We sell working models and teaching apparatus to collectors, schools and museum shops. We need a desktop Stirling (hot-air) engine model, driven by a small spirit lamp, that people can run and study at a table.

1. Volume: 1,000 engines a year, in batches.
2. Cost: parts and assembly at or below 120 euros, with no more than 3,000 euros of tooling in all.
3. Size: our display case takes 175 mm long, 115 mm deep and 120 mm high.
4. Mass: at most 500 g with the lamp empty, to keep the packed parcel in its postal class.
5. Running: on 95% alcohol it should start with a flick of the finger within three minutes of lighting, and run at least four minutes on one filling.
6. Lamp: it lifts out by hand for filling and takes the 4 mm round wick that dealers stock.
7. Teaching: the cylinder lies flat. A viewer must see how the air is moved, and follow the drive to the wheel from the front.
8. Handling: it must survive a 40 N sideways push on the flywheel's rim and a 25 N push from the front on any of the foremost moving parts.
9. Duty: dry indoor rooms, short demonstrations, 100 running hours in all, with no upkeep beyond a drop of oil.
10. Repair: the part heated by the flame will get broken. The owner must be able to replace it without tools.
11. Appearance: a nineteenth-century scientific instrument, with nothing that looks moulded.

The maker is a small model and instrument works with CNC turning and milling, a wood shop and an assembly bench. Its regular suppliers do casting, moulding, sheet and laser cutting, heat treatment, grinding, plating, anodising, glass and standard hardware.

## Design

## A few newtons to work with

A small engine of this kind swings its air pressure by perhaps 10 to 20 kPa, an estimate to be tested. On a 15 mm piston, 20 kPa gives 0.020 × 177 mm² = 3.5 N. Friction therefore decides most of the mechanism.

The running forces are small, so hands set the strength. With the base held down:

- 40 N at the 37 mm rim radius puts 1,480 N mm into the crankshaft.
- 25 N on top of a 36 mm lever puts 900 N mm into its shaft.

The program's load cases are heavier, 50 N on the wheel and 30 N on the lever, which leaves a margin.

## Fitting cylinder, crank and wheel into 175 mm

| Choice | Alternative | Why it loses |
|---|---|---|
| Piston and displacer in one cylinder | Two cylinders side by side | A second bore to finish. A 4 mm passage 20 mm long adds 0.25 ml of dead air, 14% of the piston's 1.8 ml |
| Crankshaft over the cylinder | Crankshaft in line beyond the mouth | A 21 mm rod from the displacer's clevis puts the shaft about 118 mm from the hot tip and the wheel's rim at 155 mm. With 10 mm of wood at each end, that uses all 175 mm |
| Glass hot end | 0.3 mm stainless tube | It hides the displacer. Its wall also conducts over twice the heat: 18 mm² × 15 W/m K against 97 mm² × 1.1 |
| Aluminium flywheel | Brass flywheel | The rim alone gains about 70 g, which takes an engine of some 440 g past 500 g |

With the shaft overhead, cylinder and linkage span 126 mm. A 158 × 100 mm base frames them, and the 74 mm wheel tops out at 105 mm.

## Bringing the motion round to the front

Two rock shafts lie low beyond the cylinder's mouth. Each has an inner arm that reaches up to the height of the cylinder's axis and an outer lever in front of the frame, where the drive can be followed.

- **Piston:** crank radius 9.5 mm, outer lever 36 mm, inner arm 19.5 mm. Stroke = 2 × 9.5 × 19.5 / 36 = 10.3 mm.
- **Displacer:** a return crank puts a second pin 4.8 mm from the shaft's axis. With a 13.5 mm lever, stroke = 2 × 4.8 × 19.5 / 13.5 = 14 mm.
- **Timing:** the pins stand 69° apart, and the two connecting rods point about 25° apart. Together they give the displacer a lead of 94°, close to the quarter turn wanted.

The arms stand nearly upright at mid-stroke, so their tops stay within 1 mm of the cylinder's axis and the links push almost straight. The displacer rod takes the centre of the piston, so the piston's link sits 4.6 mm to one side. The resulting couple falls on a 17 mm long piston.

## Sealing without drag

A soft piston ring would take a large share of 3.5 N. The bronze piston is instead ground 0.02 mm under its stainless liner, and the two metals expand almost alike. The 2.98 mm rod slides in a 3 mm hole through the piston.

The displacer is 14 mm across in a 15.4 mm tube, a 0.7 mm gap all round. At the cold end of its stroke its plug dips 1.7 mm into the 15 mm liner, where the gap is 0.5 mm. It clears the tube's end by 2.4 mm, or 1.9 mm if the tube is 0.5 mm short, and the piston by 1.6 mm.

## Glass that pushes in by hand

Two silicone O-rings in the cooler seal and grip the 19 mm tube. The gland is 1.2 mm for a 1.5 mm cord, a 20% squeeze, and 15 to 25% over the tube's ±0.15 mm. The tube pulls straight off over the displacer. At 20 kPa the air pushes it outward with 0.020 × 284 mm² = 5.7 N.

## A lamp that passes under the tube

The glass hangs 16.5 mm above the wood, so the lamp is wide and low: 32 mm across and 16 mm high with its wick. An 8.5 mm pocket sets the wick's tip 9 mm under the glass.

Lifted straight out of a closed pocket, the wick would pass under the glass with only 0.5 mm to spare, where a drooping tube could brush it, and fingers on the holder would come close under hot glass. The pocket therefore opens to the front through a channel 3 mm shallower. Its step keeps a burning lamp in place; lifted over it, the wick passes 9 − 3 = 6 mm below the glass. The price is a gap in the walnut's front.

A flat handle, pressed on under the holder's rim, ends 2 mm inside the base's front edge. Its pad lies 24 mm out from the tube's side. It is stainless steel, because brass conducts heat to the fingers about eight times as well.

## A wheel that carries the return stroke

The rim weighs about 32 g at a mean radius of 33.5 mm. At 600 rpm it stores ½ × 0.032 × 2.1² = 0.07 J, twice the 20 kPa × 1.8 ml = 0.036 J of one stroke.

## What 1,000 a year allows

The tooling limit rules out dies and moulds. Flat parts share two plate gauges, 4.76 and 2.28 mm; only the lamp's handle needs thinner sheet. The rails, housings and inner arms are each one drawing used twice.

| Pieces | Material | Process and what it asks |
|---|---|---|
| Base | Walnut | CNC routed, varnished; round pocket with a straight channel, no threads in wood |
| Block, bearing housings | Aluminium 6061 | Milled, bored, anodised gold; flat clamping faces |
| Rails, levers, arms, return crank | Aluminium 6061 plate | Laser-cut, reamed, polished, anodised; plain outlines, with the inner arms' blades milled thinner |
| Main crank, connecting rods | Brass C260 plate | Laser-cut, reamed, gilded |
| Cooler | Aluminium 6061 | Turned, anodised; bore and seal grooves in one chucking |
| Flywheel | Aluminium 6061 | Turned, then windows and flutes milled; corners larger than the cutter |
| Crankshaft, rock shafts, displacer rod | Stainless 420 | Turned, hardened, ground |
| Liner | Stainless 304 | Turned, bonded in the cooler |
| Piston | Phosphor bronze | Turned, milled, ground to its liner |
| Clevis and its sleeve | Phosphor bronze | Turned; clevis then slotted and cross-drilled |
| Links, crank pin, pivot bushes | Stainless 303 | Turned, links and pin then milled |
| Arm sleeves | Steel 42CrMo4 | Turned, nickel plated |
| Displacer plug | Aluminium 6061 | Turned |
| Ribbed spacer, wick holder | Brass C360 | Turned; spacer gilded, holder nickel plated |
| Lamp handle | Stainless 304 sheet, 0.8 mm | Laser-cut, reamed, polished |

Bought parts are the glass tubes, bottle, wick, six flanged ball bearings, O-rings, wrist pin, dowels, clips and their spacers, shims, washers, screws and feet.

## Order of assembly

1. Press the dowels and cooler into the block, bond in the liner, fit the O-rings and screw on the rails.
2. Slide in the piston with its link. Feed the displacer rod through from the hot side, then fit the clevis and its link. Push on the hot tube.
3. Bond the rail bearings and pass the rock shafts through before the compound sets. Fit the outer levers, then lock the inner arms where their links have put them.
4. Screw the engine to the base from below.
5. Fit the housings, crankshaft, wheel, cranks and rods. Turn it by hand. Press the lamp's handle onto the wick holder, opposite the vent, put the lamp together and slide it in from the front.

## Check against the brief

| Need | Verdict |
|---|---|
| 1,000 a year | Not shown yet: batch processes throughout, but the machine and bench hours per engine must be set against the maker's capacity |
| 120 euros, 3,000 euros tooling | Not costed. Served by shared plate gauges, repeated parts, standard hardware, and no dies or moulds. Pieces, assembly and the jigs for the displacer and crank pin must be priced before release |
| 175 × 115 × 120 mm | Met: 158 × 100 × 105 mm |
| 500 g | Estimated at 440 g; to be weighed |
| Start in 3 min, run 4 min | To be tested; heating and running can take 3 + 4 = 7 min. A two-thirds filling of a 25 mm bottle is estimated to last only 5 to 8 min. The 32 mm bottle, 30 mm inside instead of 23, gives 5 × (30 / 23)² = 8.5 min on the low estimate |
| Lamp lifts out, 4 mm wick | Met: lifted 3 mm by its handle, the lamp slides out to the front with its wick 6 mm below the glass |
| Air movement and drive visible | Met: glass tube, glass displacer, levers in front |
| 40 N on the rim | Met: about 285 MPa at the crankshaft's flat, where hardened 420 yields above 1,000 MPa; about 200 MPa in a spoke if one took it all, against 276 MPa yield |
| 25 N on the foremost moving parts | Met: at most 900 / 2.31 mm³ = 390 MPa at the rock shaft's flat. Soft 303 yields near 240 MPa, so these shafts are hardened 420, like the crankshaft, with the same limit of over 1,000 MPa. The long rod, pushed at mid-span, sees 25 × 54.5 / 4 / 3.1 mm³ = 110 MPa, which half-hard brass, yielding near 350 MPa, bears |
| 100 hours | To be tested; ball bearings on every shaft, bushes or sleeves at the lever and arm pivots |
| Hot part replaced without tools | The push fit needs no tools, but isn't proven: tests must show that the rings hold against 5.7 N and still let a tube, or a broken one's stub, come out by hand. If not, the rings' squeeze must change |
| Appearance | Met: polished gold-coloured metal on walnut |

Weak spots that remain:

- **Tube tilt.** The seat has 0.2 mm of play over 16 mm. A tube pushed hard over moves 0.1 + 30 × 0.2 / 16 = 0.47 mm at the displacer's far end. A tube at its smallest size, 18.85 mm, could move 0.83 mm and touch the displacer across what is then a gap of about 0.6 mm. The O-rings normally centre it, but the fault stays open: tubes, spares included, must be gauged to 19 mm or more, or the displacer made slimmer.
- **Small lamp.** The room under the tube limits the fuel.
- **Handle as a lever.** A finger pressing down on its end tips the lamp forward by about 12° before the end meets the channel's floor. The wick still clears the glass by over 5 mm, and the vent, at the back, stays above the spirit. A burning lamp still shouldn't rock: the pad needs a foot beneath it, which isn't in the model yet.
- **Off-centre piston link.** It adds side load and some friction.
- **Clevis.** Its M1.6 screw sits only about 1.2 diameters from the edge.

design.py (build123d, millimetres) builds the pieces and their assembly, and ends with product, the parts list, where each made piece names the folder of its shop programs. Its other words: bodies: what moves as one, the first standing still; joins: how the copies of a body hold; joints: a tree, each at 0 in the pose drawn; loops: pins that close a linkage; order: each copy with the way it comes from, and how far; show: about six seconds of the product at work; gas: the working gas of a hot-air engine; yearly: how many are made in a year; spec: the ratings, loads, sizes and flows of such a product. Part 1 of 2:

FILE: design.py
"""Beta Stirling engine with an overhead crankshaft and two rock shafts, on a walnut base."""
from math import acos, asin, atan2, cos, degrees, hypot, radians, sin, sqrt, tan

from build123d import *


# Base and lamp
FOOT_D, FOOT_H, FOOT_INSET = 10, 2, 12  # rubber feet
BASE_L, BASE_W, BASE_H = 158, 100, 22
BEVEL_W, BEVEL_ANGLE = 7, 30
LAMP_X, POCKET_D = -48, 35
POCKET_DEPTH = 8.5  # sets the wick's tip 9 under the tube
CHANNEL_W, LAMP_STEP = 34, 3  # the lamp's way out to the front, and the step that keeps it in place
BASE_HOLE_D, SINK_D, SINK_DEPTH, BASE_WASHER_D, BASE_WASHER_T = 3.4, 10, 9.5, 9, 0.8  # screws from below
HEAD_ROOM_D, HEAD_ROOM_DEPTH = 5.5, 3.5  # under the rails, for the heads of the block's screws
BOTTLE_D, BOTTLE_SHOULDER_R, BOTTLE_NECK_D = 32, 5, 13.4
BOTTLE_H, BOTTLE_NECK_H, BOTTLE_WALL = 10, 1.5, 1  # low, to leave room for the flame under the tube
CAP_D, CAP_H, CAP_TOP_D, CAP_BEVEL, CAP_SINK_D, CAP_SINK_ANGLE = 13.4, 2, 10, 0.8, 5.4, 30
CAP_NOTCHES, NOTCH_D, NOTCH_DEPTH, NOTCH_SKEW, NOTCH_L = 28, 0.8, 0.2, 35, 3.4
CAP_SPIGOT_D, CAP_SPIGOT_L, VENT_D, VENT_R = 11, 2.8, 0.8, 3.3  # the vent ends 2 above a two-thirds fill
SEAL_ID, SEAL_CORD, SEAL_GROOVE_W, SEAL_AT = 9, 1.5, 1.85, 1.25  # O-ring 9 x 1.5, squeezed 20% in the neck
WICK_D, WICK_HOLE, WICK_L, WICK_OUT = 4, 3.7, 15, 4
HANDLE_T, HANDLE_L, HANDLE_W, HANDLE_RING_D, HANDLE_END_D = 0.8, 48, 8, 17, 14  # it fills a step under the wick holder's rim

# Frame
PLATE, THIN_PLATE = 4.76, 2.28  # stock gauges: 3/16 inch and 0.09 inch
RAIL_X0, RAIL_X1, RAIL_H, RAIL_SCREW_X = -7, 60, 12, 25.5
BLIND_SCREW_X, BLIND_TAP = -4, 8  # each rail's second screw, up through the base
DOWEL_D, DOWEL_L, DOWEL_PITCH, DOWEL_DEPTH = 2, 6, 14, 3.5  # two locate each rail on the block
BLOCK_X, BLOCK_L, BLOCK_W, BLOCK_H = 7, 21, 28, 27
AXIS_H = 14  # cylinder axis above the rails
HOUSING_H, HOUSING_R, SHAFT_H, HOUSING_PITCH = 8, 5, 5, 13
SPIGOT_D, SPIGOT_L, SPIGOT_DEPTH = 3, 2, 2.5  # under each bearing, it locates the housing on the block
BEARING_D, BEARING_W, BEARING_FLANGE_D, INNER_RING_D, SHIELD_D = 8, 3, 9.2, 5.2, 7.2  # MF84ZZ
RAIL_BEARING_D, RAIL_BEARING_W, RAIL_FLANGE_D, RAIL_RING_D, RAIL_SHIELD_D = 6, 2.5, 7.2, 3.8, 5.2
BEARING_FLANGE_W, SHIELD_SINK, SHIM_D, ROCK_SHIM_D, CLIP_SPACER_L = 0.6, 0.2, 6, 4.5, 3
POWER_X, DISPLACER_X, ROCK_H = 38.3, 50.8, 7
BLOCK_SCREW_L, RAIL_SCREW_L, HOUSING_SCREW_L = 16, 20, 12
CLEAR_D, BLOCK_TAP = 2.7, 4.8  # for the M2.5 screws into the block

# Cylinder group; places on the cooler run from its hot face
COOLER_D, COOLER_L, BARREL_D, BARREL_L = 27.5, 19.5, 23, 25.5
FIN_FIRST, FIN_PITCH, FIN_GAP, FIN_DEPTH, FIN_GAPS = 2.8, 3, 0.9, 1.5, 4
SEAM_AT, SEAM_W, SEAM_DEPTH = 14.4, 0.5, 0.4
SEAT_D, PASSAGE_D = 19.2, 15.4  # the seat keeps the tube square, and its floor sets the tube's depth
RING_ID, RING_CORD, RING_GROOVE_D, RING_GROOVE_W, RING_AT = 18.5, 1.5, 21.4, 2, (2, 14)
BORE, LINER_D, LINER_L = 15, 17.5, 27.5
TUBE_D, TUBE_WALL, TUBE_L, TUBE_OUT = 19, 1.8, 56, 40
DISPLACER_D, DISPLACER_WALL, DISPLACER_L, DISPLACER_END_R = 14, 1, 40, 6  # it clears the tube's end by 2.4 and the piston by 1.6
PLUG_D, PLUG_L, PLUG_FLANGE = 11.5, 7, 1
PISTON_L, PISTON_EDGE, WRIST_FROM_END, WRIST_D, WRIST_L = 17, 0.15, 3, 2.5, 5
PISTON_SLOT_L, PISTON_SLOT_DEPTH = 5.6, 5.5
HOLLOW_R, HOLLOW_W, HOLLOW_DEPTH, HOLLOW_ARC = 4.5, 4, 15, 216  # lightens the piston
ROD_D, ROD_L, ROD_THREAD_D, ROD_THREAD_L = 3, 38.2, 2.5, 4.2
RELIEF_D, RELIEF_W = 1.9, 1.1  # behind the rod's thread
CLEVIS_D, CLEVIS_L, CLEVIS_PIN_AT, CLEVIS_STEP_D, CLEVIS_STEP_L = 5.2, 10.5, 6.6, 4.8, 1.4
CLEVIS_TAP, CLEVIS_SLOT_FROM, CLEVIS_ROOF = 5, 4.3, 1.9  # the slot opens downward
CLEVIS_SLOT_Y = -0.1  # off centre, to thicken the tapped cheek
CLEVIS_SCREW_D, CLEVIS_SCREW_L, CLEVIS_CLEAR_D = 1.6, 5, 1.8  # length and clearance hole
CLEVIS_SEAT_D, CLEVIS_SEAT_Y = 2.6, -2.3  # the spot face under the screw's head
CLEVIS_EYE_HOLE, CLEVIS_SLEEVE_HOLE = 2.38, 1.65  # the eye is reamed 3/32 inch

# Crankshaft and flywheel
SHAFT_D, SHAFT_REAR, SHAFT_END_R, FLAT_DEPTH, FLAT_L = 4, 36, 1.3, 0.5, 3.2
WHEEL_D, WHEEL_W, WHEEL_Y, RIM_ID = 74, 8.5, 16.8, 60
HUB_D, REAR_HUB_D, HUB_REAR = 7.5, 10, 1.8
HUB_NOSE_L = 0.5  # the nose bears on the inner ring only
HUB_SCREW_TILT, HUB_SCREW_AT, HUB_FLAT_AT = 25, 3, 1.7  # the set screw leans back, so that drill, tap and key pass the rim
DISH_D, DISH_R = 62, 2.38
DISH_FRONT, DISH_REAR = (HUB_D, 3.2, 1), (REAR_HUB_D, 2.2, 2.2)  # the hub, and the depths at the hub and at the rim
SPOKES, SPOKE_W, WINDOW_R, WHEEL_ANGLE = 6, 3.4, 2.2, 2
FLUTES, FLUTE_R, FLUTE_DEPTH = 72, 2, 0.55
CRANK_R, CRANK_ANGLE = 9.5, 231  # gives a piston stroke of 10.3
WEIGHT_R, WEIGHT_HALF_ANGLE, CRANK_WAIST, CRANK_BOSS_R = 12.8, 59, 4, 3.8
RETURN_L, RETURN_ANGLE = 9, 30  # gives a displacer stroke of 14, leading by 94 degrees

# Linkage
SHORT_ROD_L, LONG_ROD_L, ROD_W, EYE_D, EYE_HOLE = 32, 54.5, 3.6, 5.6, 4
POWER_LEVER_L, DISPLACER_LEVER_L, ARM_L, ARM_LEAD = 36, 13.5, 19.5, 22
HUB_R, NECK_R, BOSS_R, BLEND_R = 4.5, 2, 2.6, 1.5
ARM_BLADE, ARM_HUB_L = 2.2, 4.5
ROCK_D, ROCK_FLAT_DEPTH = 3, 0.3
CLIP_GROOVE_D, CLIP_GROOVE_W, CLIP_LAND = 2.3, 0.7, 1  # DIN 6799 clips behind the rear rail
PISTON_LINK_L, DISPLACER_LINK_L, LINK_Y = 24.5, 16.5, 4.6  # the y of the piston link's middle
LINK_D, LINK_EYE_D, LINK_EYE_T = 2, 5.4, 3
PISTON_EYE_D, CLEVIS_EYE_D, SMALL_EYE_T = 4.3, 3.6, 2.2
LINK_BLEND_R, LINK_END = 1, 0.1  # a small flat where the ball is parted off
BUSH_FLANGE_D, BUSH_FLANGE_W, BUSH_HOLE = 5.4, 1.2, 2.6
SLEEVE_FLANGE_W, SLEEVE_HOLE = 0.6, 3.1
SPACER_D, SPACER_RIBS, SPACER_GROOVE_R = 5.6, 4, 0.5
LOCK_L, LINK_SCREW_L, PIVOT_SCREW_L, CRANK_SCREW_L, HUB_SCREW_L = 5, 6, 8, 6, 4  # screw lengths
WASHER, EDGE = 0.5, 0.3

# Fits, on the diameter and before coating
RUN, SLIP, PRESS = 0.04, 0.02, 0.02
JOURNAL_SLIP = 0.01  # ground shafts in the bearings' inner rings
BARREL_PRESS, LINER_BOND = 0.06, 0.1  # pressing shrinks the liner's seat by up to 0.03
SEAL_PLAY = 0.02  # the ground piston and rod seal without a ring
PIN_PLAY, WRIST_BOND, SLEEVE_PLAY = 0.03, 0.05, 0.05
FLOAT, SHEET_FLOAT = 0.1, 0.15  # end play at each running face: machined, and as rolled

# Places that follow from the sizes
BASE_TOP = FOOT_H + BASE_H
RAIL_TOP = BASE_TOP + RAIL_H
BLOCK_TOP = RAIL_TOP + BLOCK_H
AXIS_Z, SHAFT_Z, ROCK_Z = RAIL_TOP + AXIS_H, BLOCK_TOP + SHAFT_H, BASE_TOP + ROCK_H
SIDE = BLOCK_W / 2
SCREW_Y = SIDE - PLATE / 2
HOT_FACE = BLOCK_X - BLOCK_L / 2
COOLER_X = HOT_FACE - COOLER_L
SEAT_L = TUBE_L - TUBE_OUT  # the tube is pushed home
BASE_SCREWS = [(x, y) for x in (BLIND_SCREW_X, RAIL_SCREW_X) for y in (-SCREW_Y, SCREW_Y)]
BLOCK_SCREWS = [(BLOCK_X, y) for y in (-SCREW_Y, SCREW_Y)]
DOWELS = [(x, y) for y in (-SCREW_Y, SCREW_Y) for x in (-DOWEL_PITCH / 2, DOWEL_PITCH / 2)]
HOUSING_SCREWS = [(x, y) for y in (-SCREW_Y, SCREW_Y) for x in (-HOUSING_PITCH / 2, HOUSING_PITCH / 2)]
SPIGOTS = [(0, y) for y in (-SCREW_Y, SCREW_Y)]
BEARING_Y = SIDE + BEARING_FLANGE_W
INNER_Y = -BEARING_Y - WASHER  # back of the main crank and the power lever
BUSH_L = THIN_PLATE + 2 * SHEET_FLOAT
OUTER_Y = INNER_Y - PLATE - 2 * WASHER - BUSH_L  # back of the return crank and the displacer lever
SHAFT_L = SHAFT_REAR - INNER_Y + PLATE
CRANK_PIN_L = INNER_Y - OUTER_Y + PLATE
HUB_L = WHEEL_Y - BEARING_Y - FLOAT
SPACER_L = INNER_Y - OUTER_Y
RAIL_BEARING_YS = [face - BEARING_FLANGE_W + RAIL_BEARING_W for face in (-SIDE, SIDE - PLATE)]  # their backs
CLIP_Y = RAIL_BEARING_YS[1] + FLOAT + CLIP_SPACER_L
ROCK_REAR = CLIP_Y + CLIP_GROOVE_W + CLIP_LAND
ARM_OFFSET = LINK_EYE_T / 2 + FLOAT + ARM_BLADE  # from a link's middle to its arm's flat face
SLEEVE_L = ARM_BLADE + 2 * FLOAT
SLOT_W = SMALL_EYE_T + 2 * FLOAT
CHEEK_Y = CLEVIS_SLOT_Y + SLOT_W / 2  # inner face of the clevis's tapped cheek
CLEVIS_SLEEVE_L = SLOT_W - RUN
BEARING_SEAT_D, JOURNAL_D = BEARING_D + SLIP, SHAFT_D - JOURNAL_SLIP
RAIL_SEAT_D, ROCK_JOURNAL_D = RAIL_BEARING_D + SLIP, ROCK_D - JOURNAL_SLIP
ROCK_SHAFTS = {  # the front end's y, and the y of each flat
    "power": (INNER_Y - PLATE, (INNER_Y - PLATE / 2, LINK_Y + ARM_OFFSET - PLATE / 2)),
    "displacer": (OUTER_Y - PLATE, (OUTER_Y - PLATE / 2, CLEVIS_SLOT_Y - ARM_OFFSET + PLATE / 2))}
SHAFT_FLATS = (INNER_Y - PLATE / 2, WHEEL_Y + WHEEL_W - HUB_FLAT_AT)
HUB_SCREW_ANGLE = CRANK_ANGLE - WHEEL_ANGLE
HUB_SCREW_AXIS = Location((0, 0, HUB_SCREW_AT), (0, 0, HUB_SCREW_ANGLE)) * Rotation(0, 90 + HUB_SCREW_TILT, 0)
UP = (Align.CENTER, Align.CENTER, Align.MIN)


def polar(start, length, angle):
    return start[0] + length * cos(radians(angle)), start[1] + length * sin(radians(angle))


def bearing_of(start, end):
    return degrees(atan2(end[1] - start[1], end[0] - start[0]))


def lever_angle(pivot, lever, pin, rod):
    """The angle at which a lever stands when a rod joins its top to a crank pin."""
    span = hypot(pin[0] - pivot[0], pin[1] - pivot[1])
    return bearing_of(pivot, pin) - degrees(acos((lever**2 + span**2 - rod**2) / (2 * lever * span)))


def on_axis(arm_top, link):
    """Where a link from an arm's top meets the cylinder's axis."""
    return arm_top[0] - sqrt(link**2 - (arm_top[1] - AXIS_Z) ** 2), AXIS_Z


# The linkage's pose, as (x, z)
SHAFT, POWER_PIVOT, DISPLACER_PIVOT = (BLOCK_X, SHAFT_Z), (POWER_X, ROCK_Z), (DISPLACER_X, ROCK_Z)
MAIN_PIN = polar(SHAFT, CRANK_R, CRANK_ANGLE)
RETURN_BEARING = CRANK_ANGLE - 180 - RETURN_ANGLE
RETURN_PIN = polar(MAIN_PIN, RETURN_L, RETURN_BEARING)
POWER_ANGLE = lever_angle(POWER_PIVOT, POWER_LEVER_L, MAIN_PIN, SHORT_ROD_L)
LEVER_ANGLE = lever_angle(DISPLACER_PIVOT, DISPLACER_LEVER_L, RETURN_PIN, LONG_ROD_L)
ARM_ANGLE = LEVER_ANGLE + ARM_LEAD
POWER_TOP = polar(POWER_PIVOT, POWER_LEVER_L, POWER_ANGLE)
LEVER_TOP = polar(DISPLACER_PIVOT, DISPLACER_LEVER_L, LEVER_ANGLE)
POWER_ARM_TOP = polar(POWER_PIVOT, ARM_L, POWER_ANGLE)
DISPLACER_ARM_TOP = polar(DISPLACER_PIVOT, ARM_L, ARM_ANGLE)
WRIST = on_axis(POWER_ARM_TOP, PISTON_LINK_L)
CLEVIS_PIN = on_axis(DISPLACER_ARM_TOP, DISPLACER_LINK_L)
PLUG_X = CLEVIS_PIN[0] - CLEVIS_PIN_AT - ROD_L


# Features that several pieces share; each works on the part being built
def bore(d, z0, z1, at=(0, 0)):
    with Locations((*at, z0)):
        Cylinder(d / 2, z1 - z0, align=UP, mode=Mode.SUBTRACT)


def drilled(start, way, d, depth):
    with Locations(Plane(start, z_dir=way)):
        Cylinder(d / 2, depth, align=UP, mode=Mode.SUBTRACT)


def set_screw_hole(d, angle, length):
    drilled((0, 0, PLATE / 2), (*polar((0, 0), 1, angle), 0), d, length)


def flat(d, depth, z, side=1):
    """A set screw's flat on the +x or -x side of a shaft."""
    with Locations((side * (d - depth), 0, z)):
        Box(d, d, FLAT_L, mode=Mode.SUBTRACT)


def turned(*points):
    """A ring or shaft from the corners (diameter, z) of its section."""
    with BuildPart() as part:
        with BuildSketch(Plane.XZ):
            Polygon(*[(d / 2, z) for d, z in points], align=None)
        revolve(axis=Axis.Z)
    return part.part


def ring(inside, outside, height):
    return turned((inside, 0), (outside, 0), (outside, height), (inside, height))


def lever_outline(length, boss_r):
    """A hub at the origin, tapering along +x to a round boss."""
    lean = degrees(acos((HUB_R - NECK_R) / length))
    (x0, y0), (x1, y1) = polar((0, 0), HUB_R, lean), polar((length, 0), NECK_R, lean)
    with BuildSketch() as outline:
        Circle(HUB_R)
        Polygon((x0, -y0), (x1, -y1), (x1, y1), (x0, y0), align=None)
        with Locations((length, 0)):
            Circle(boss_r)
        fillet(outline.vertices().filter_by_position(Axis.X, length - boss_r, length), BLEND_R)
    return outline.sketch


# Base and frame
def make_base():
    with BuildPart() as base:
        Box(BASE_L, BASE_W, BASE_H, align=UP)
        top = base.faces().sort_by(Axis.Z)[-1]
        chamfer(top.edges(), BEVEL_W, BEVEL_W * tan(radians(BEVEL_ANGLE)), reference=top)
        bore(POCKET_D, BASE_H - POCKET_DEPTH, BASE_H, (LAMP_X, 0))
        with Locations((LAMP_X, 0, BASE_H - POCKET_DEPTH + LAMP_STEP)):
            Box(CHANNEL_W, BASE_W, BASE_H, align=(Align.CENTER, Align.MAX, Align.MIN), mode=Mode.SUBTRACT)
        for place in BASE_SCREWS:
            bore(BASE_HOLE_D, 0, BASE_H, place)
            bore(SINK_D, 0, SINK_DEPTH, place)
        for place in BLOCK_SCREWS:
            bore(HEAD_ROOM_D, BASE_H - HEAD_ROOM_DEPTH, BASE_H, place)
    return base.part


def rail_outline(stock=0):
    with BuildSketch() as outline, Locations((RAIL_X0, -stock)):
        Rectangle(RAIL_X1 - RAIL_X0, RAIL_H + 2 * stock, align=Align.MIN)
    return outline.sketch


def make_rail():
    with BuildPart() as rail:
        extrude(rail_outline(), PLATE)
        for x in (POWER_X, DISPLACER_X):
            bore(RAIL_SEAT_D, 0, PLATE, (x, ROCK_H))  # seat of the MF63ZZ bearing
        drilled((BLOCK_X, 0, PLATE / 2), (0, 1, 0), CLEAR_D, RAIL_H)
        for x, depth in ((BLIND_SCREW_X, BLIND_TAP), (RAIL_SCREW_X, RAIL_H)):
            drilled((x, 0, PLATE / 2), (0, 1, 0), 3, depth)  # M3
        for x, _ in DOWELS[:2]:
            drilled((BLOCK_X + x, RAIL_H, PLATE / 2), (0, -1, 0), DOWEL_D + SLIP, DOWEL_DEPTH)
    return rail.part


def make_block():
    with BuildPart() as block:
        Box(BLOCK_L, BLOCK_W, BLOCK_H, align=UP)
        drilled((-BLOCK_L / 2, 0, AXIS_H), (1, 0, 0), BARREL_D, BLOCK_L)
        for place in HOUSING_SCREWS:
            bore(2.5, BLOCK_H - BLOCK_TAP, BLOCK_H, place)  # M2.5
        for _, y in BLOCK_SCREWS:
            bore(2.5, 0, BLOCK_TAP, (0, y))  # M2.5
        for place in SPIGOTS:
            bore(SPIGOT_D, BLOCK_H - SPIGOT_DEPTH, BLOCK_H, place)
        for place in DOWELS:
            bore(DOWEL_D - PRESS, 0, DOWEL_DEPTH, place)
    return block.part


def housing_outline():
    with BuildSketch() as outline:
        Circle(HOUSING_R)
        with Locations((0, HOUSING_H / 2 - SHAFT_H)):
            Rectangle(BLOCK_L, HOUSING_H)
    return outline.sketch


def make_bearing_housing():
    with BuildPart() as housing:
        extrude(housing_outline(), PLATE)
        with Locations(Plane((0, -SHAFT_H, PLATE / 2), z_dir=(0, -1, 0))):
            Cylinder((SPIGOT_D - SLIP) / 2, SPIGOT_L, align=UP)
        chamfer(housing.faces().sort_by(Axis.Y)[0].edges(), EDGE)
        bore(BEARING_SEAT_D, 0, PLATE)  # seat of the MF84ZZ bearing
        for x in (-HOUSING_PITCH / 2, HOUSING_PITCH / 2):
            drilled((x, -SHAFT_H, PLATE / 2), (0, 1, 0), CLEAR_D, HOUSING_H)
    return housing.part


# Cylinder group
def make_cooler():
    barrel, end = BARREL_D + BARREL_PRESS, COOLER_L + BARREL_L
    with BuildPart() as cooler:
        add(turned((SEAT_D + 2 * EDGE, 0), (COOLER_D - 4 * EDGE, 0), (COOLER_D, 2 * EDGE), (COOLER_D, COOLER_L),
                   (barrel, COOLER_L), (barrel, end - EDGE), (barrel - 2 * EDGE, end), (LINER_D, end),
                   (LINER_D, end - LINER_L), (PASSAGE_D, end - LINER_L), (PASSAGE_D, SEAT_L), (SEAT_D, SEAT_L),
                   (SEAT_D, EDGE)))
        with BuildSketch(Plane.XZ):
            with Locations([(COOLER_D / 2, FIN_FIRST + k * FIN_PITCH) for k in range(FIN_GAPS)]):
                Rectangle(FIN_DEPTH, FIN_GAP, align=(Align.MAX, Align.MIN))
            with Locations((COOLER_D / 2, SEAM_AT)):
                Rectangle(SEAM_DEPTH, SEAM_W, align=(Align.MAX, Align.MIN))
        revolve(axis=Axis.Z, mode=Mode.SUBTRACT)
        for z in RING_AT:  # grooves for 18.5 x 1.5 O-rings, squeezed 20%
            bore(RING_GROOVE_D, z - RING_GROOVE_W / 2, z + RING_GROOVE_W / 2)
    return cooler.part

def make_liner():
    d = LINER_D - LINER_BOND
    return turned((BORE, 0), (d, 0), (d, LINER_L), (BORE + 2 * EDGE, LINER_L), (BORE, LINER_L - EDGE))


def make_piston():
    with BuildPart() as piston:
        Cylinder((BORE - SEAL_PLAY) / 2, PISTON_L, align=UP)
        chamfer(piston.edges().filter_by(GeomType.CIRCLE), PISTON_EDGE)
        bore(ROD_D, 0, PISTON_L)
        with BuildSketch(Plane.XY.offset(PISTON_L)), Locations((0, LINK_Y)):
            SlotOverall(PISTON_SLOT_L, SLOT_W)
        extrude(amount=-PISTON_SLOT_DEPTH, mode=Mode.SUBTRACT)
        with BuildSketch(Plane.XY.offset(PISTON_L)):
            with BuildLine(mode=Mode.PRIVATE):
                middle = CenterArc((0, 0), HOLLOW_R, -90 - HOLLOW_ARC / 2, HOLLOW_ARC)
            SlotArc(middle, HOLLOW_W)
        extrude(amount=HOLLOW_DEPTH, dir=(0, 0, -1), mode=Mode.SUBTRACT)
        # The wrist pin's hole is blind: its floor stops the pin, and the rod's guide stays whole
        drilled((0, LINK_Y - WRIST_L / 2, PISTON_L - WRIST_FROM_END), (0, 1, 0), WRIST_D + WRIST_BOND, BORE / 2)
    return piston.part

def make_displacer_plug():
    return turned((ROD_D, 0), (DISPLACER_D, 0), (DISPLACER_D, PLUG_FLANGE), (PLUG_D, PLUG_FLANGE), (PLUG_D, PLUG_L - EDGE),
                  (PLUG_D - 2 * EDGE, PLUG_L), (ROD_D, PLUG_L))


def make_displacer_rod():
    """Its plain end lies in the plug, below z = 0; its stud takes the clevis."""
    d, t, end = ROD_D - SEAL_PLAY, ROD_THREAD_D, ROD_THREAD_L
    stud = [(d, 0), (RELIEF_D, 0), (RELIEF_D, RELIEF_W), (t, RELIEF_W), (t, end - EDGE), (t - 2 * EDGE, end), (0, end)]
    return turned((0, -PLUG_L), (d - 2 * EDGE, -PLUG_L), (d, EDGE - PLUG_L), *[(dia, ROD_L + z) for dia, z in stud])


def make_clevis():
    with BuildPart() as clevis:
        add(turned((0, 0), (CLEVIS_STEP_D, 0), (CLEVIS_STEP_D, CLEVIS_STEP_L), (CLEVIS_D, CLEVIS_STEP_L),
                   (CLEVIS_D, CLEVIS_L), (0, CLEVIS_L)))
        bore(ROD_THREAD_D, 0, CLEVIS_TAP)
        with BuildSketch(Plane.YZ.offset(-CLEVIS_ROOF)), Locations((CLEVIS_SLOT_Y, CLEVIS_SLOT_FROM + CLEVIS_L / 2)):
            SlotOverall(CLEVIS_L, SLOT_W, rotation=90)
        extrude(amount=CLEVIS_D, mode=Mode.SUBTRACT)
        drilled((0, 0, CLEVIS_PIN_AT), (0, 1, 0), CLEVIS_SCREW_D, CLEVIS_D)  # M1.6
        drilled((0, 0, CLEVIS_PIN_AT), (0, -1, 0), CLEVIS_CLEAR_D, CLEVIS_D)
        drilled((0, CLEVIS_SEAT_Y, CLEVIS_PIN_AT), (0, -1, 0), CLEVIS_SEAT_D, CLEVIS_D)
    return clevis.part


def make_clevis_sleeve():
    """Its screw draws both cheeks onto it; the link's eye turns on it."""
    return ring(CLEVIS_SLEEVE_HOLE, CLEVIS_EYE_HOLE - PIN_PLAY, CLEVIS_SLEEVE_L)


def link(length, small_eye, small_hole):
    """A round shank along x with a flatted ball at each end; the large one is tapped M3."""
    with BuildPart() as part:
        with BuildSketch() as section:
            Rectangle(length, LINK_D, align=(Align.MIN, Align.CENTER))
            Circle(LINK_EYE_D / 2)
            with Locations((length, 0)):
                Circle(small_eye / 2)
            fillet(section.vertices().filter_by_position(Axis.Y, LINK_D / 4, LINK_D), LINK_BLEND_R)
            with Locations((LINK_END - LINK_EYE_D / 2, 0)):
                Rectangle(2 * length, LINK_EYE_D, align=Align.MIN, mode=Mode.INTERSECT)
        revolve(axis=Axis.X)
        for x, ball, thickness, hole in ((0, LINK_EYE_D, LINK_EYE_T, 3), (length, small_eye, SMALL_EYE_T, small_hole)):
            with Locations([(x, 0, side * (thickness + ball) / 2) for side in (-1, 1)]):
                Box(ball, ball, ball, mode=Mode.SUBTRACT)
            bore(hole, -ball, ball, (x, 0))
    return part.part


def make_piston_link():
    return link(PISTON_LINK_L, PISTON_EYE_D, WRIST_D + PIN_PLAY)


def make_displacer_link():
    return link(DISPLACER_LINK_L, CLEVIS_EYE_D, CLEVIS_EYE_HOLE)


# Rotating group
def make_crankshaft():
    with BuildPart() as shaft:
        Cylinder(JOURNAL_D / 2, SHAFT_L, align=UP)
        chamfer(shaft.edges().sort_by(Axis.Z)[-1], EDGE)
        fillet(shaft.edges().sort_by(Axis.Z)[0], SHAFT_END_R)
        for y, side in zip(SHAFT_FLATS, (1, -1)):
            flat(SHAFT_D, FLAT_DEPTH, SHAFT_REAR - y, side)
    return shaft.part


def window_outline():
    """The window between two spokes, centred on +x."""
    half = 180 / SPOKES
    apex = (SPOKE_W / 2 / sin(radians(half)), 0)
    corner = half - degrees(asin(SPOKE_W / RIM_ID))
    ends = [polar((0, 0), RIM_ID / 2, angle) for angle in (-corner, corner)]
    with BuildSketch() as window:
        with BuildLine():
            Polyline(ends[1], apex, ends[0])
            ThreePointArc(ends[0], (RIM_ID / 2, 0), ends[1])
        make_face()
        fillet(window.vertices(), WINDOW_R)
    return window.sketch


def dish_centres(hub, *depths):
    """The centres (r, height over the rim's face) of a dish's two coves."""
    return [(r, DISH_R - depth) for r, depth in zip((hub / 2 + DISH_R, DISH_D / 2 - DISH_R), depths)]


def make_flywheel():
    d, nose = SHAFT_D, WHEEL_W + HUB_L - HUB_NOSE_L
    with BuildPart() as wheel:
        add(turned((d, -HUB_REAR), (REAR_HUB_D, -HUB_REAR), (REAR_HUB_D, 0), (WHEEL_D - 2 * EDGE, 0), (WHEEL_D, EDGE),
                   (WHEEL_D, WHEEL_W - EDGE), (WHEEL_D - 2 * EDGE, WHEEL_W), (HUB_D, WHEEL_W), (HUB_D, nose),
                   (INNER_RING_D, nose), (INNER_RING_D, nose + HUB_NOSE_L), (d, nose + HUB_NOSE_L)))
        for face, out, dish in ((0, -1, DISH_REAR), (WHEEL_W, 1, DISH_FRONT)):
            (r0, h0), (r1, h1) = dish_centres(*dish)
            with BuildSketch(Plane.XZ):
                Polygon(*[(r, face + out * h) for r, h in ((r0, h0), (r1, h1), (r1, WHEEL_W), (r0, WHEEL_W))], align=None)
                offset(amount=DISH_R)
            revolve(axis=Axis.Z, mode=Mode.SUBTRACT)
        with BuildSketch():
            with PolarLocations(0, SPOKES, start_angle=180 / SPOKES):
                add(window_outline())
            with PolarLocations(WHEEL_D / 2 + FLUTE_R - FLUTE_DEPTH, FLUTES):
                Circle(FLUTE_R)
        extrude(amount=WHEEL_W, mode=Mode.SUBTRACT)
        with Locations(HUB_SCREW_AXIS):
            Cylinder(3 / 2, REAR_HUB_D, align=UP, mode=Mode.SUBTRACT)  # M3
    return wheel.part


def crank_outline():
    """The pin's boss lies along +x, the counterweight opposite."""
    tip = polar((0, 0), WEIGHT_R, 180 - WEIGHT_HALF_ANGLE)
    with BuildSketch() as outline:
        with BuildLine():
            Polyline(tip, (0, CRANK_WAIST), (CRANK_R, CRANK_BOSS_R))
            mirror(about=Plane.XZ)
            ThreePointArc(tip, (-WEIGHT_R, 0), (tip[0], -tip[1]))
            ThreePointArc((CRANK_R, CRANK_BOSS_R), (CRANK_R + CRANK_BOSS_R, 0), (CRANK_R, -CRANK_BOSS_R))
        make_face()
        fillet(outline.vertices().filter_by_position(Axis.X, -1, 1), 2 * BLEND_R)
        fillet(outline.vertices().group_by(Axis.X)[0], BLEND_R)
    return outline.sketch


def make_main_crank():
    with BuildPart() as crank:
        extrude(crank_outline(), PLATE, dir=(0, 0, 1))
        for x in (0, CRANK_R):
            bore(SHAFT_D, 0, PLATE, (x, 0))
        set_screw_hole(3, 180, WEIGHT_R + 1)  # M3
    return crank.part


def make_crank_pin():
    seat, d = SHAFT_D + PRESS, SHAFT_D - RUN
    with BuildPart() as pin:
        add(turned((0, 0), (seat, 0), (seat, PLATE), (d, PLATE), (d, CRANK_PIN_L - EDGE),
                   (d - 2 * EDGE, CRANK_PIN_L), (0, CRANK_PIN_L)))
        flat(SHAFT_D, FLAT_DEPTH, CRANK_PIN_L - PLATE / 2)
    return pin.part


def lever(length, hole, screw_angle):
    """A plate lever with a set screw in its hub and an M2.5 thread in its boss."""
    with BuildPart() as part:
        extrude(lever_outline(length, BOSS_R), PLATE)
        bore(hole, 0, PLATE)
        bore(2.5, 0, PLATE, (length, 0))
        set_screw_hole(2.5, screw_angle, HUB_R + 1)
    return part.part


def make_return_crank():
    return lever(RETURN_L, SHAFT_D, -90)


# Linkage
def make_power_lever():
    return lever(POWER_LEVER_L, ROCK_D, 90)


def make_displacer_lever():
    return lever(DISPLACER_LEVER_L, ROCK_D, ARM_LEAD - 90)


def make_inner_arm():
    with BuildPart() as arm:
        extrude(lever_outline(ARM_L, EYE_D / 2), PLATE)
        with Locations((ARM_HUB_L, 0, ARM_BLADE)):
            Box(2 * ARM_L, 4 * HUB_R, PLATE, align=(Align.MIN, Align.CENTER, Align.MIN), mode=Mode.SUBTRACT)
        bore(ROCK_D, 0, PLATE)
        bore(EYE_HOLE, 0, PLATE, (ARM_L, 0))
        set_screw_hole(2.5, 90, HUB_R + 1)
    return arm.part


def rod_outline(length):
    with BuildSketch() as outline:
        Rectangle(length, ROD_W, align=(Align.MIN, Align.CENTER))
        with Locations((0, 0), (length, 0)):
            Circle(EYE_D / 2)
        fillet(outline.vertices().filter_by_position(Axis.X, 1, length - 1), BLEND_R)
    return outline.sketch


def connecting_rod(length):
    with BuildPart() as rod:
        extrude(rod_outline(length), THIN_PLATE)
        for x in (0, length):
            bore(EYE_HOLE, 0, THIN_PLATE, (x, 0))
    return rod.part


def make_short_rod():
    return connecting_rod(SHORT_ROD_L)


def make_long_rod():
    return connecting_rod(LONG_ROD_L)


def rock_shaft(which):
    front, flats = ROCK_SHAFTS[which]
    d, end, groove_end = ROCK_JOURNAL_D, ROCK_REAR - front, CLIP_LAND + CLIP_GROOVE_W
    with BuildPart() as shaft:
        add(turned((0, 0), (d, 0), (d, CLIP_LAND), (CLIP_GROOVE_D, CLIP_LAND), (CLIP_GROOVE_D, groove_end),
                   (d, groove_end), (d, end - EDGE), (d - 2 * EDGE, end), (0, end)))
        for y in flats:
            flat(ROCK_D, ROCK_FLAT_DEPTH, ROCK_REAR - y)
    return shaft.part


def make_power_shaft():
    return rock_shaft("power")


def make_displacer_shaft():
    return rock_shaft("displacer")


def make_ribbed_spacer():
    with BuildPart() as spacer:
        Cylinder(SPACER_D / 2, SPACER_L, align=UP)
        chamfer(spacer.edges().filter_by(GeomType.CIRCLE).sort_by(Axis.Z)[-1], EDGE)
        bore(ROCK_D + FLOAT, 0, SPACER_L)
        with Locations([(0, 0, k * SPACER_L / SPACER_RIBS) for k in range(1, SPACER_RIBS)]):
            Torus(SPACER_D / 2, SPACER_GROOVE_R, mode=Mode.SUBTRACT)
    return spacer.part


def flanged_bush(hole, length, flange, play):
    """Its screw clamps it tight; the eye turns on it."""
    d, top = EYE_HOLE - play, length + flange
    return turned((hole, 0), (d, 0), (d, length), (BUSH_FLANGE_D, length), (BUSH_FLANGE_D, top), (hole, top))


def make_pivot_bush():
    return flanged_bush(BUSH_HOLE, BUSH_L, BUSH_FLANGE_W, RUN)


def make_arm_sleeve():
    return flanged_bush(SLEEVE_HOLE, SLEEVE_L, SLEEVE_FLANGE_W, SLEEVE_PLAY)


def notch_line():
    """The ends of one notch's centre line, which runs askew down the wick holder's bevel."""
    middle = Vector((CAP_D + CAP_TOP_D) / 4, 0, CAP_H - CAP_BEVEL / 2 + NOTCH_D / 2 - NOTCH_DEPTH)
    x, y = polar((0, 0), NOTCH_L / 2, NOTCH_SKEW)
    half = Vector(x, -y, -x * 2 * CAP_BEVEL / (CAP_D - CAP_TOP_D))
    return middle - half, middle + half


def make_wick_holder():
    sink = (CAP_SINK_D - WICK_HOLE) / 2 * tan(radians(CAP_SINK_ANGLE))
    upper, lower = SEAL_GROOVE_W / 2 - SEAL_AT, -SEAL_GROOVE_W / 2 - SEAL_AT
    start, end = notch_line()
    with BuildPart() as holder:
        add(turned((WICK_HOLE, -CAP_SPIGOT_L), (CAP_SPIGOT_D, -CAP_SPIGOT_L), (CAP_SPIGOT_D, lower), (SEAL_ID, lower),
                   (SEAL_ID, upper), (CAP_SPIGOT_D, upper), (CAP_SPIGOT_D, HANDLE_T), (CAP_D, HANDLE_T), (CAP_D, CAP_H - CAP_BEVEL),
                   (CAP_TOP_D, CAP_H), (CAP_SINK_D, CAP_H), (WICK_HOLE, CAP_H - sink)))
        with PolarLocations(0, CAP_NOTCHES):
            drilled(start, end - start, NOTCH_D, (end - start).length)
        bore(VENT_D, -CAP_SPIGOT_L, CAP_H, (0, VENT_R))
    return holder.part


def handle_outline():
    """A ring for the wick holder, and a strip toward the front that ends in a round pad."""
    with BuildSketch() as outline:
        Circle(HANDLE_RING_D / 2)
        Rectangle(HANDLE_W, HANDLE_L - HANDLE_END_D / 2, align=(Align.CENTER, Align.MAX))
        with Locations((0, HANDLE_END_D / 2 - HANDLE_L)):
            Circle(HANDLE_END_D / 2)
    return outline.sketch


def make_lamp_handle():
    with BuildPart() as handle:
        extrude(handle_outline(), HANDLE_T, dir=(0, 0, 1))
        bore(CAP_SPIGOT_D - PRESS, 0, HANDLE_T)
    return handle.part


# Bought parts
SCREWS = {("socket", 2.5): (4.5, 2.5, 2), ("socket", 3): (5.5, 3, 2.5), ("set", 3): (0, 0, 1.5),
          ("pan", 1.6): (2.4, 0.5, 0), ("pan", 2.5): (5, 2.1, 0)}  # head diameter, head height, hexagon key
SCREW_POINT = 0.12  # the chamfer at the tip, as a share of the diameter


def glass_tube(d, wall, length, end_r):
    """Open at z = 0, closed by a round end."""
    with BuildPart() as tube:
        for inset, mode in ((0, Mode.ADD), (wall, Mode.SUBTRACT)):
            with BuildSketch(Plane.XZ) as section:
                Rectangle(d / 2 - inset, length - inset, align=Align.MIN)
                fillet(section.vertices().group_by(Axis.X)[-1].sort_by(Axis.Y)[-1], end_r - inset)
            revolve(axis=Axis.Z, mode=mode)
    return tube.part


def make_hot_tube():
    return glass_tube(TUBE_D, TUBE_WALL, TUBE_L, TUBE_D / 2 - FLOAT)


def make_displacer():
    return glass_tube(DISPLACER_D, DISPLACER_WALL, DISPLACER_L, DISPLACER_END_R)


def make_lamp_bottle():
    with BuildPart() as bottle:
        for inset, mode in ((0, Mode.ADD), (BOTTLE_WALL, Mode.SUBTRACT)):
            with BuildSketch(Plane.XZ) as section:
                with Locations((0, inset)):
                    Rectangle(BOTTLE_D / 2 - inset, BOTTLE_H - BOTTLE_NECK_H - 2 * inset, align=Align.MIN)
                    foot, shoulder = section.vertices().group_by(Axis.X)[-1].sort_by(Axis.Y)
                    fillet(shoulder, BOTTLE_SHOULDER_R - inset)
                    fillet(foot, 2 * BOTTLE_WALL - inset)
                    Rectangle(BOTTLE_NECK_D / 2 - inset, BOTTLE_H - inset, align=Align.MIN)
            revolve(axis=Axis.Z, mode=mode)
    return bottle.part


def make_wick():
    with BuildPart() as wick:
        Cylinder(WICK_D / 2, WICK_L, align=UP)
    return wick.part


def dowel(d, length):
    with BuildPart() as pin:
        Cylinder(d / 2, length, align=UP)
        chamfer(pin.edges().filter_by(GeomType.CIRCLE), d / 10)
    return pin.part


def bearing_outer(d, width, flange_d, inner_ring_d, shield_d):
    with BuildPart() as outer:
        add(turned((inner_ring_d + FLOAT, 0), (d, 0), (d, width - BEARING_FLANGE_W), (flange_d, width - BEARING_FLANGE_W),
                   (flange_d, width), (inner_ring_d + FLOAT, width)))
        for z in (0, width - SHIELD_SINK):
            bore(shield_d, z, z + SHIELD_SINK)
    return outer.part


def o_ring(inside, cord):
    with BuildPart() as part:
        Torus((inside + cord) / 2, cord / 2)
    return part.part


def make_e_clip():
    with BuildPart() as clip:
        add(ring(CLIP_GROOVE_D, 6, 0.6))
        Box(4, 1.9, 2, align=(Align.MIN, Align.CENTER, Align.CENTER), mode=Mode.SUBTRACT)
    return clip.part


def screw(kind, d, length):
    head_d, head_h, key = SCREWS[kind, d]
    with BuildPart() as part:
        Cylinder(d / 2, length, align=(Align.CENTER, Align.CENTER, Align.MAX))
        chamfer(part.edges().sort_by(Axis.Z)[0], SCREW_POINT * d)
        if head_d:
            Cylinder(head_d / 2, head_h, align=UP)
            fillet(part.edges().sort_by(Axis.Z)[-1], head_h * (0.1 if key else 0.6))
        with BuildSketch(Plane.XY.offset(head_h)):
            if key:
                RegularPolygon(key / 2, 6, major_radius=False)
            else:
                for turn in (0, 90):
                    Rectangle(0.55 * head_d, 0.12 * head_d, rotation=turn)
        extrude(amount=-0.55 * (head_h or d), mode=Mode.SUBTRACT)
    return part.part


# Placing
def facing(place, y, angle=0):
    """A piece's z toward the front and its x at an angle, at (x, z)."""
    return Location((place[0], y, place[1]), (90, 0, angle))


def on_cylinder(x, way=1):
    return Location((x, 0, AXIS_Z), (0, 90 * way, 0))


def radial(place, y, angle, r):
    """A screw that points at a shaft from that angle, its head r from the centre."""
    return facing(place, y, angle) * Location((r, 0, 0), (0, 90, 0))


BACK = Rotation(180, 0, 0)
ROCK_FLAT_R, SHAFT_FLAT_R = ROCK_D / 2 - ROCK_FLAT_DEPTH, SHAFT_D / 2 - FLAT_DEPTH
PIVOTS = [(POWER_TOP, INNER_Y - PLATE), (RETURN_PIN, OUTER_Y - PLATE), (LEVER_TOP, OUTER_Y - PLATE)]
LOCKS = [(POWER_PIVOT, y, POWER_ANGLE + 90, ROCK_FLAT_R + LOCK_L) for y in ROCK_SHAFTS["power"][1]]
LOCKS += [(DISPLACER_PIVOT, y, ARM_ANGLE - 90, ROCK_FLAT_R + LOCK_L) for y in ROCK_SHAFTS["displacer"][1]]

LOCKS += [(MAIN_PIN, OUTER_Y - PLATE / 2, RETURN_BEARING - 90, SHAFT_FLAT_R + LOCK_L - 1)]
SHORT_ROD_Y, LONG_ROD_Y = (y - PLATE - WASHER - SHEET_FLOAT for y in (INNER_Y, OUTER_Y))
HUB_SCREW_TIP = (SHAFT_FLAT_R + 3 * (0.5 - SCREW_POINT) * sin(radians(HUB_SCREW_TILT))) / cos(radians(HUB_SCREW_TILT))  # its rim bites the flat
WHEEL_PLACE = facing(SHAFT, WHEEL_Y + WHEEL_W, WHEEL_ANGLE)
ROCK_PIVOTS = (POWER_PIVOT, DISPLACER_PIVOT)
LAMP_Z, HEAD_Z = BASE_TOP - POCKET_DEPTH, FOOT_H + SINK_DEPTH - BASE_WASHER_T

if __name__ == "__main__":
    rail, housing, arm, sleeve = make_rail(), make_bearing_housing(), make_inner_arm(), make_arm_sleeve()
    outer_ring = bearing_outer(BEARING_D, BEARING_W, BEARING_FLANGE_D, INNER_RING_D, SHIELD_D)
    rail_outer_ring = bearing_outer(RAIL_BEARING_D, RAIL_BEARING_W, RAIL_FLANGE_D, RAIL_RING_D, RAIL_SHIELD_D)
    inner_ring, rail_inner_ring = ring(SHAFT_D, INNER_RING_D, BEARING_W), ring(ROCK_D, RAIL_RING_D, RAIL_BEARING_W)

    shim, pivot_bush, clip = ring(SHAFT_D + FLOAT, SHIM_D, WASHER), make_pivot_bush(), make_e_clip()
    foot = turned((0, -FOOT_H), (FOOT_D - 1.6, -FOOT_H), (FOOT_D, 0), (0, 0))
    link_screw, lock_screw = screw("socket", 3, LINK_SCREW_L), screw("socket", 2.5, LOCK_L)
    bearings = [facing(SHAFT, BEARING_W - BEARING_Y), facing(SHAFT, BEARING_Y - BEARING_W) * BACK]
    rail_bearings = [facing(place, y) for y in RAIL_BEARING_YS for place in ROCK_PIVOTS]
    link_eyes = [facing(POWER_ARM_TOP, LINK_Y + LINK_EYE_T / 2) * BACK, facing(DISPLACER_ARM_TOP, CLEVIS_SLOT_Y - LINK_EYE_T / 2)]
    assembly = Compound(children=[
        Location((0, 0, FOOT_H)) * make_base(),  # Base-1
        *[Location((0, 0, FOOT_H)) * place * foot for place in GridLocations(BASE_L - 2 * FOOT_INSET, BASE_W - 2 * FOOT_INSET, 2, 2)],  # Foot
        *[facing((0, BASE_TOP), y) * rail for y in (PLATE - SIDE, SIDE)],  # Rail
        *[place * rail_outer_ring for place in rail_bearings],  # Rail bearing outer ring
        *[place * rail_inner_ring for place in rail_bearings],  # Rail bearing inner ring
        Location((BLOCK_X, 0, RAIL_TOP)) * make_block(),  # Block-1
        *[Location((BLOCK_X + x, y, RAIL_TOP - DOWEL_L / 2)) * dowel(DOWEL_D, DOWEL_L) for x, y in DOWELS],  # Dowel
        *[Location((*place, BASE_TOP)) * BACK * screw("socket", 2.5, BLOCK_SCREW_L) for place in BLOCK_SCREWS],  # Block screw
        *[Location((*place, HEAD_Z)) * ring(3.2, BASE_WASHER_D, BASE_WASHER_T) for place in BASE_SCREWS],  # Base washer
        *[Location((*place, HEAD_Z)) * BACK * screw("socket", 3, RAIL_SCREW_L) for place in BASE_SCREWS],  # Rail screw
        *[facing(SHAFT, y) * housing for y in (PLATE - SIDE, SIDE)],  # Bearing housing
        *[Location((BLOCK_X + x, y, BLOCK_TOP + HOUSING_H)) * screw("socket", 2.5, HOUSING_SCREW_L) for x, y in HOUSING_SCREWS],  # Housing screw
        *[place * outer_ring for place in bearings],  # Bearing outer ring
        *[place * inner_ring for place in bearings],  # Bearing inner ring
        on_cylinder(COOLER_X) * make_cooler(),  # Cooler-1
        on_cylinder(HOT_FACE + BARREL_L - LINER_L) * make_liner(),  # Liner-1
        *[on_cylinder(COOLER_X + z) * o_ring(RING_ID, RING_CORD) for z in RING_AT],  # O-ring
        on_cylinder(COOLER_X + SEAT_L, -1) * make_hot_tube(),  # Hot tube-1
        on_cylinder(WRIST[0] + WRIST_FROM_END - PISTON_L) * make_piston(),  # Piston-1
        facing(WRIST, LINK_Y + WRIST_L / 2) * dowel(WRIST_D, WRIST_L),  # Wrist pin-1
        on_cylinder(PLUG_X - PLUG_FLANGE, -1) * make_displacer(),  # Displacer-1
        on_cylinder(PLUG_X, -1) * make_displacer_plug(),  # Displacer plug-1
        on_cylinder(PLUG_X) * make_displacer_rod(),  # Displacer rod-1
        on_cylinder(PLUG_X + ROD_L) * make_clevis(),  # Clevis-1
        facing(CLEVIS_PIN, CHEEK_Y) * make_clevis_sleeve(),  # Clevis sleeve-1
        facing(CLEVIS_PIN, CLEVIS_SEAT_Y) * screw("pan", CLEVIS_SCREW_D, CLEVIS_SCREW_L),  # Clevis screw-1
        facing(POWER_ARM_TOP, LINK_Y, bearing_of(POWER_ARM_TOP, WRIST)) * make_piston_link(),  # Piston link-1
        facing(DISPLACER_ARM_TOP, CLEVIS_SLOT_Y, bearing_of(DISPLACER_ARM_TOP, CLEVIS_PIN)) * make_displacer_link(),  # Displacer link-1
        facing(SHAFT, SHAFT_REAR, CRANK_ANGLE + 180) * make_crankshaft(),  # Crankshaft-1
        WHEEL_PLACE * make_flywheel(),  # Flywheel-1
        WHEEL_PLACE * HUB_SCREW_AXIS * Location((0, 0, HUB_SCREW_TIP + HUB_SCREW_L)) * screw("set", 3, HUB_SCREW_L),  # Flywheel screw-1
        facing(SHAFT, INNER_Y, CRANK_ANGLE) * make_main_crank(),  # Main crank-1
        radial(SHAFT, SHAFT_FLATS[0], CRANK_ANGLE + 180, SHAFT_FLAT_R + CRANK_SCREW_L) * screw("set", 3, CRANK_SCREW_L),  # Crank screw-1
        facing(MAIN_PIN, INNER_Y, RETURN_BEARING - 90) * make_crank_pin(),  # Crank pin-1
        *[facing(place, y) * shim for place, y in ((SHAFT, -BEARING_Y), (MAIN_PIN, INNER_Y - PLATE), (MAIN_PIN, OUTER_Y + WASHER))],  # Shim
        facing(MAIN_PIN, OUTER_Y, RETURN_BEARING) * make_return_crank(),  # Return crank-1
        facing(MAIN_PIN, SHORT_ROD_Y, bearing_of(MAIN_PIN, POWER_TOP)) * make_short_rod(),  # Short rod-1
        facing(RETURN_PIN, LONG_ROD_Y, bearing_of(RETURN_PIN, LEVER_TOP)) * make_long_rod(),  # Long rod-1
        facing(POWER_PIVOT, ROCK_REAR, POWER_ANGLE + 90) * make_power_shaft(),  # Power shaft-1
        facing(DISPLACER_PIVOT, ROCK_REAR, ARM_ANGLE - 90) * make_displacer_shaft(),  # Displacer shaft-1
        *[facing(place, -BEARING_Y) * ring(ROCK_D + FLOAT, ROCK_SHIM_D, WASHER) for place in ROCK_PIVOTS],  # Rock shim
        *[facing(place, CLIP_Y) * ring(ROCK_D + FLOAT, ROCK_SHIM_D, CLIP_SPACER_L) for place in ROCK_PIVOTS],  # Clip spacer
        *[facing(place, ROCK_REAR - CLIP_LAND, -90) * clip for place in ROCK_PIVOTS],  # E-clip
        facing(POWER_PIVOT, INNER_Y, POWER_ANGLE) * make_power_lever(),  # Power lever-1
        facing(DISPLACER_PIVOT, OUTER_Y, LEVER_ANGLE) * make_displacer_lever(),  # Displacer lever-1
        facing(DISPLACER_PIVOT, OUTER_Y + SPACER_L) * make_ribbed_spacer(),  # Ribbed spacer-1
        facing(POWER_PIVOT, LINK_Y + ARM_OFFSET, POWER_ANGLE) * arm,  # Inner arm-1
        facing(DISPLACER_PIVOT, CLEVIS_SLOT_Y - ARM_OFFSET, ARM_ANGLE) * BACK * arm,  # Inner arm-2
        *[place * sleeve for place in link_eyes],  # Arm sleeve
        *[place * Location((0, 0, SLEEVE_L + SLEEVE_FLANGE_W)) * link_screw for place in link_eyes],  # Link screw
        *[radial(*place) * lock_screw for place in LOCKS[:4]],  # Lever screw
        radial(*LOCKS[4]) * screw("socket", 2.5, LOCK_L - 1),  # Return crank screw-1
        *[facing(place, y) * ring(2.7, 6, WASHER) for place, y in PIVOTS],  # Pivot washer
        *[facing(place, y - WASHER) * pivot_bush for place, y in PIVOTS],  # Pivot bush
        *[facing(place, y - WASHER - BUSH_L - BUSH_FLANGE_W) * screw("pan", 2.5, PIVOT_SCREW_L) for place, y in PIVOTS],  # Pivot screw
        Location((LAMP_X, 0, LAMP_Z)) * make_lamp_bottle(),  # Lamp bottle-1
        Location((LAMP_X, 0, LAMP_Z + BOTTLE_H)) * make_wick_holder(),  # Wick holder-1
        Location((LAMP_X, 0, LAMP_Z + BOTTLE_H)) * make_lamp_handle(),  # Lamp handle-1
        Location((LAMP_X, 0, LAMP_Z + BOTTLE_H - SEAL_AT)) * o_ring(SEAL_ID, SEAL_CORD),  # Lamp seal-1
        Location((LAMP_X, 0, LAMP_Z + BOTTLE_H + CAP_H + WICK_OUT - WICK_L)) * make_wick(),  # Wick-1
    ])


def made(folder, material, finish, **more):
    return {"folder": folder, "material": material, "finish": finish, **more}


def thread(male, d, start, end):
    return {"male": male, "d": d, "pitch": {1.6: 0.35, 2.5: 0.45}[d], "from": [0, 0, start], "to": [0, 0, end]}


def hinge(name, on, place, y):
    return {"name": name, "type": "hinge", "on": on, "moves": name, "at": [place[0], y, place[1]], "axis": [0, -1, 0]}


def slide(name, on):
    return {"name": name, "type": "slide", "on": on, "moves": name, "at": [BLOCK_X, 0, AXIS_Z], "axis": [1, 0, 0]}


def loop(first, second, place, y):
    return {"between": [first, second], "at": [place[0], y, place[1]], "axis": [0, -1, 0]}


def copies(name, *numbers):
    return [f"{name}-{n}" for n in numbers]


def put(names, way, travel):
    return {"put": [names] if isinstance(names, str) else names, "from": list(way), "travel": travel}


def screw_in(name, angle, travel=5):
    x, z = polar((0, 0), 1, angle)
    return put(name, (x, 0, z), travel)


ALUMINIUM, STAINLESS, SHAFT_STEEL, BRASS = "aluminium 6061-T6", "stainless steel 303", "stainless steel 420", "brass C360"
GOLD = "gold"  # polished, then plated on brass; on aluminium anodised and dyed gold
ABOVE, BELOW, FRONT, REAR, HOT_END, MOUTH = (0, 0, 1), (0, 0, -1), (0, -1, 0), (0, 1, 0), (-1, 0, 0), (1, 0, 0)

product = {
    "name": "Beta Stirling engine model with rocking levers",
    "yearly": 1000,
    "pieces": {
        "Base": made("base", "walnut", "walnut"),
        "Rail": made("rail", ALUMINIUM, GOLD),
        "Block": made("block", ALUMINIUM, GOLD),
        "Bearing housing": made("bearing_housing", ALUMINIUM, GOLD),
        "Cooler": made("cooler", ALUMINIUM, GOLD),
        "Liner": made("liner", "stainless steel 304", "stainless steel"),
        "Piston": made("piston", "phosphor bronze", "bronze"),
        "Displacer plug": made("displacer_plug", ALUMINIUM, "aluminium"),
        "Displacer rod": made("displacer_rod", SHAFT_STEEL, "stainless steel", threads=[thread(True, 2.5, ROD_L, ROD_L + ROD_THREAD_L)]),
        "Clevis": made("clevis", "phosphor bronze", "bronze", threads=[thread(False, 2.5, 0, CLEVIS_SLOT_FROM)]),
        "Clevis sleeve": made("clevis_sleeve", "phosphor bronze", "bronze"),
        "Piston link": made("piston_link", STAINLESS, "stainless steel"),
        "Displacer link": made("displacer_link", STAINLESS, "stainless steel"),
        "Crankshaft": made("crankshaft", SHAFT_STEEL, "stainless steel"),
        "Flywheel": made("flywheel", ALUMINIUM, "#d9861c anodised aluminium"),
        "Main crank": made("main_crank", "brass C260", GOLD),
        "Crank pin": made("crank_pin", STAINLESS, "stainless steel"),
        "Return crank": made("return_crank", ALUMINIUM, GOLD),
        "Short rod": made("short_rod", "brass C260", GOLD),
        "Long rod": made("long_rod", "brass C260", GOLD),
        "Power shaft": made("power_shaft", SHAFT_STEEL, "stainless steel"),
        "Displacer shaft": made("displacer_shaft", SHAFT_STEEL, "stainless steel"),
        "Power lever": made("power_lever", ALUMINIUM, GOLD),
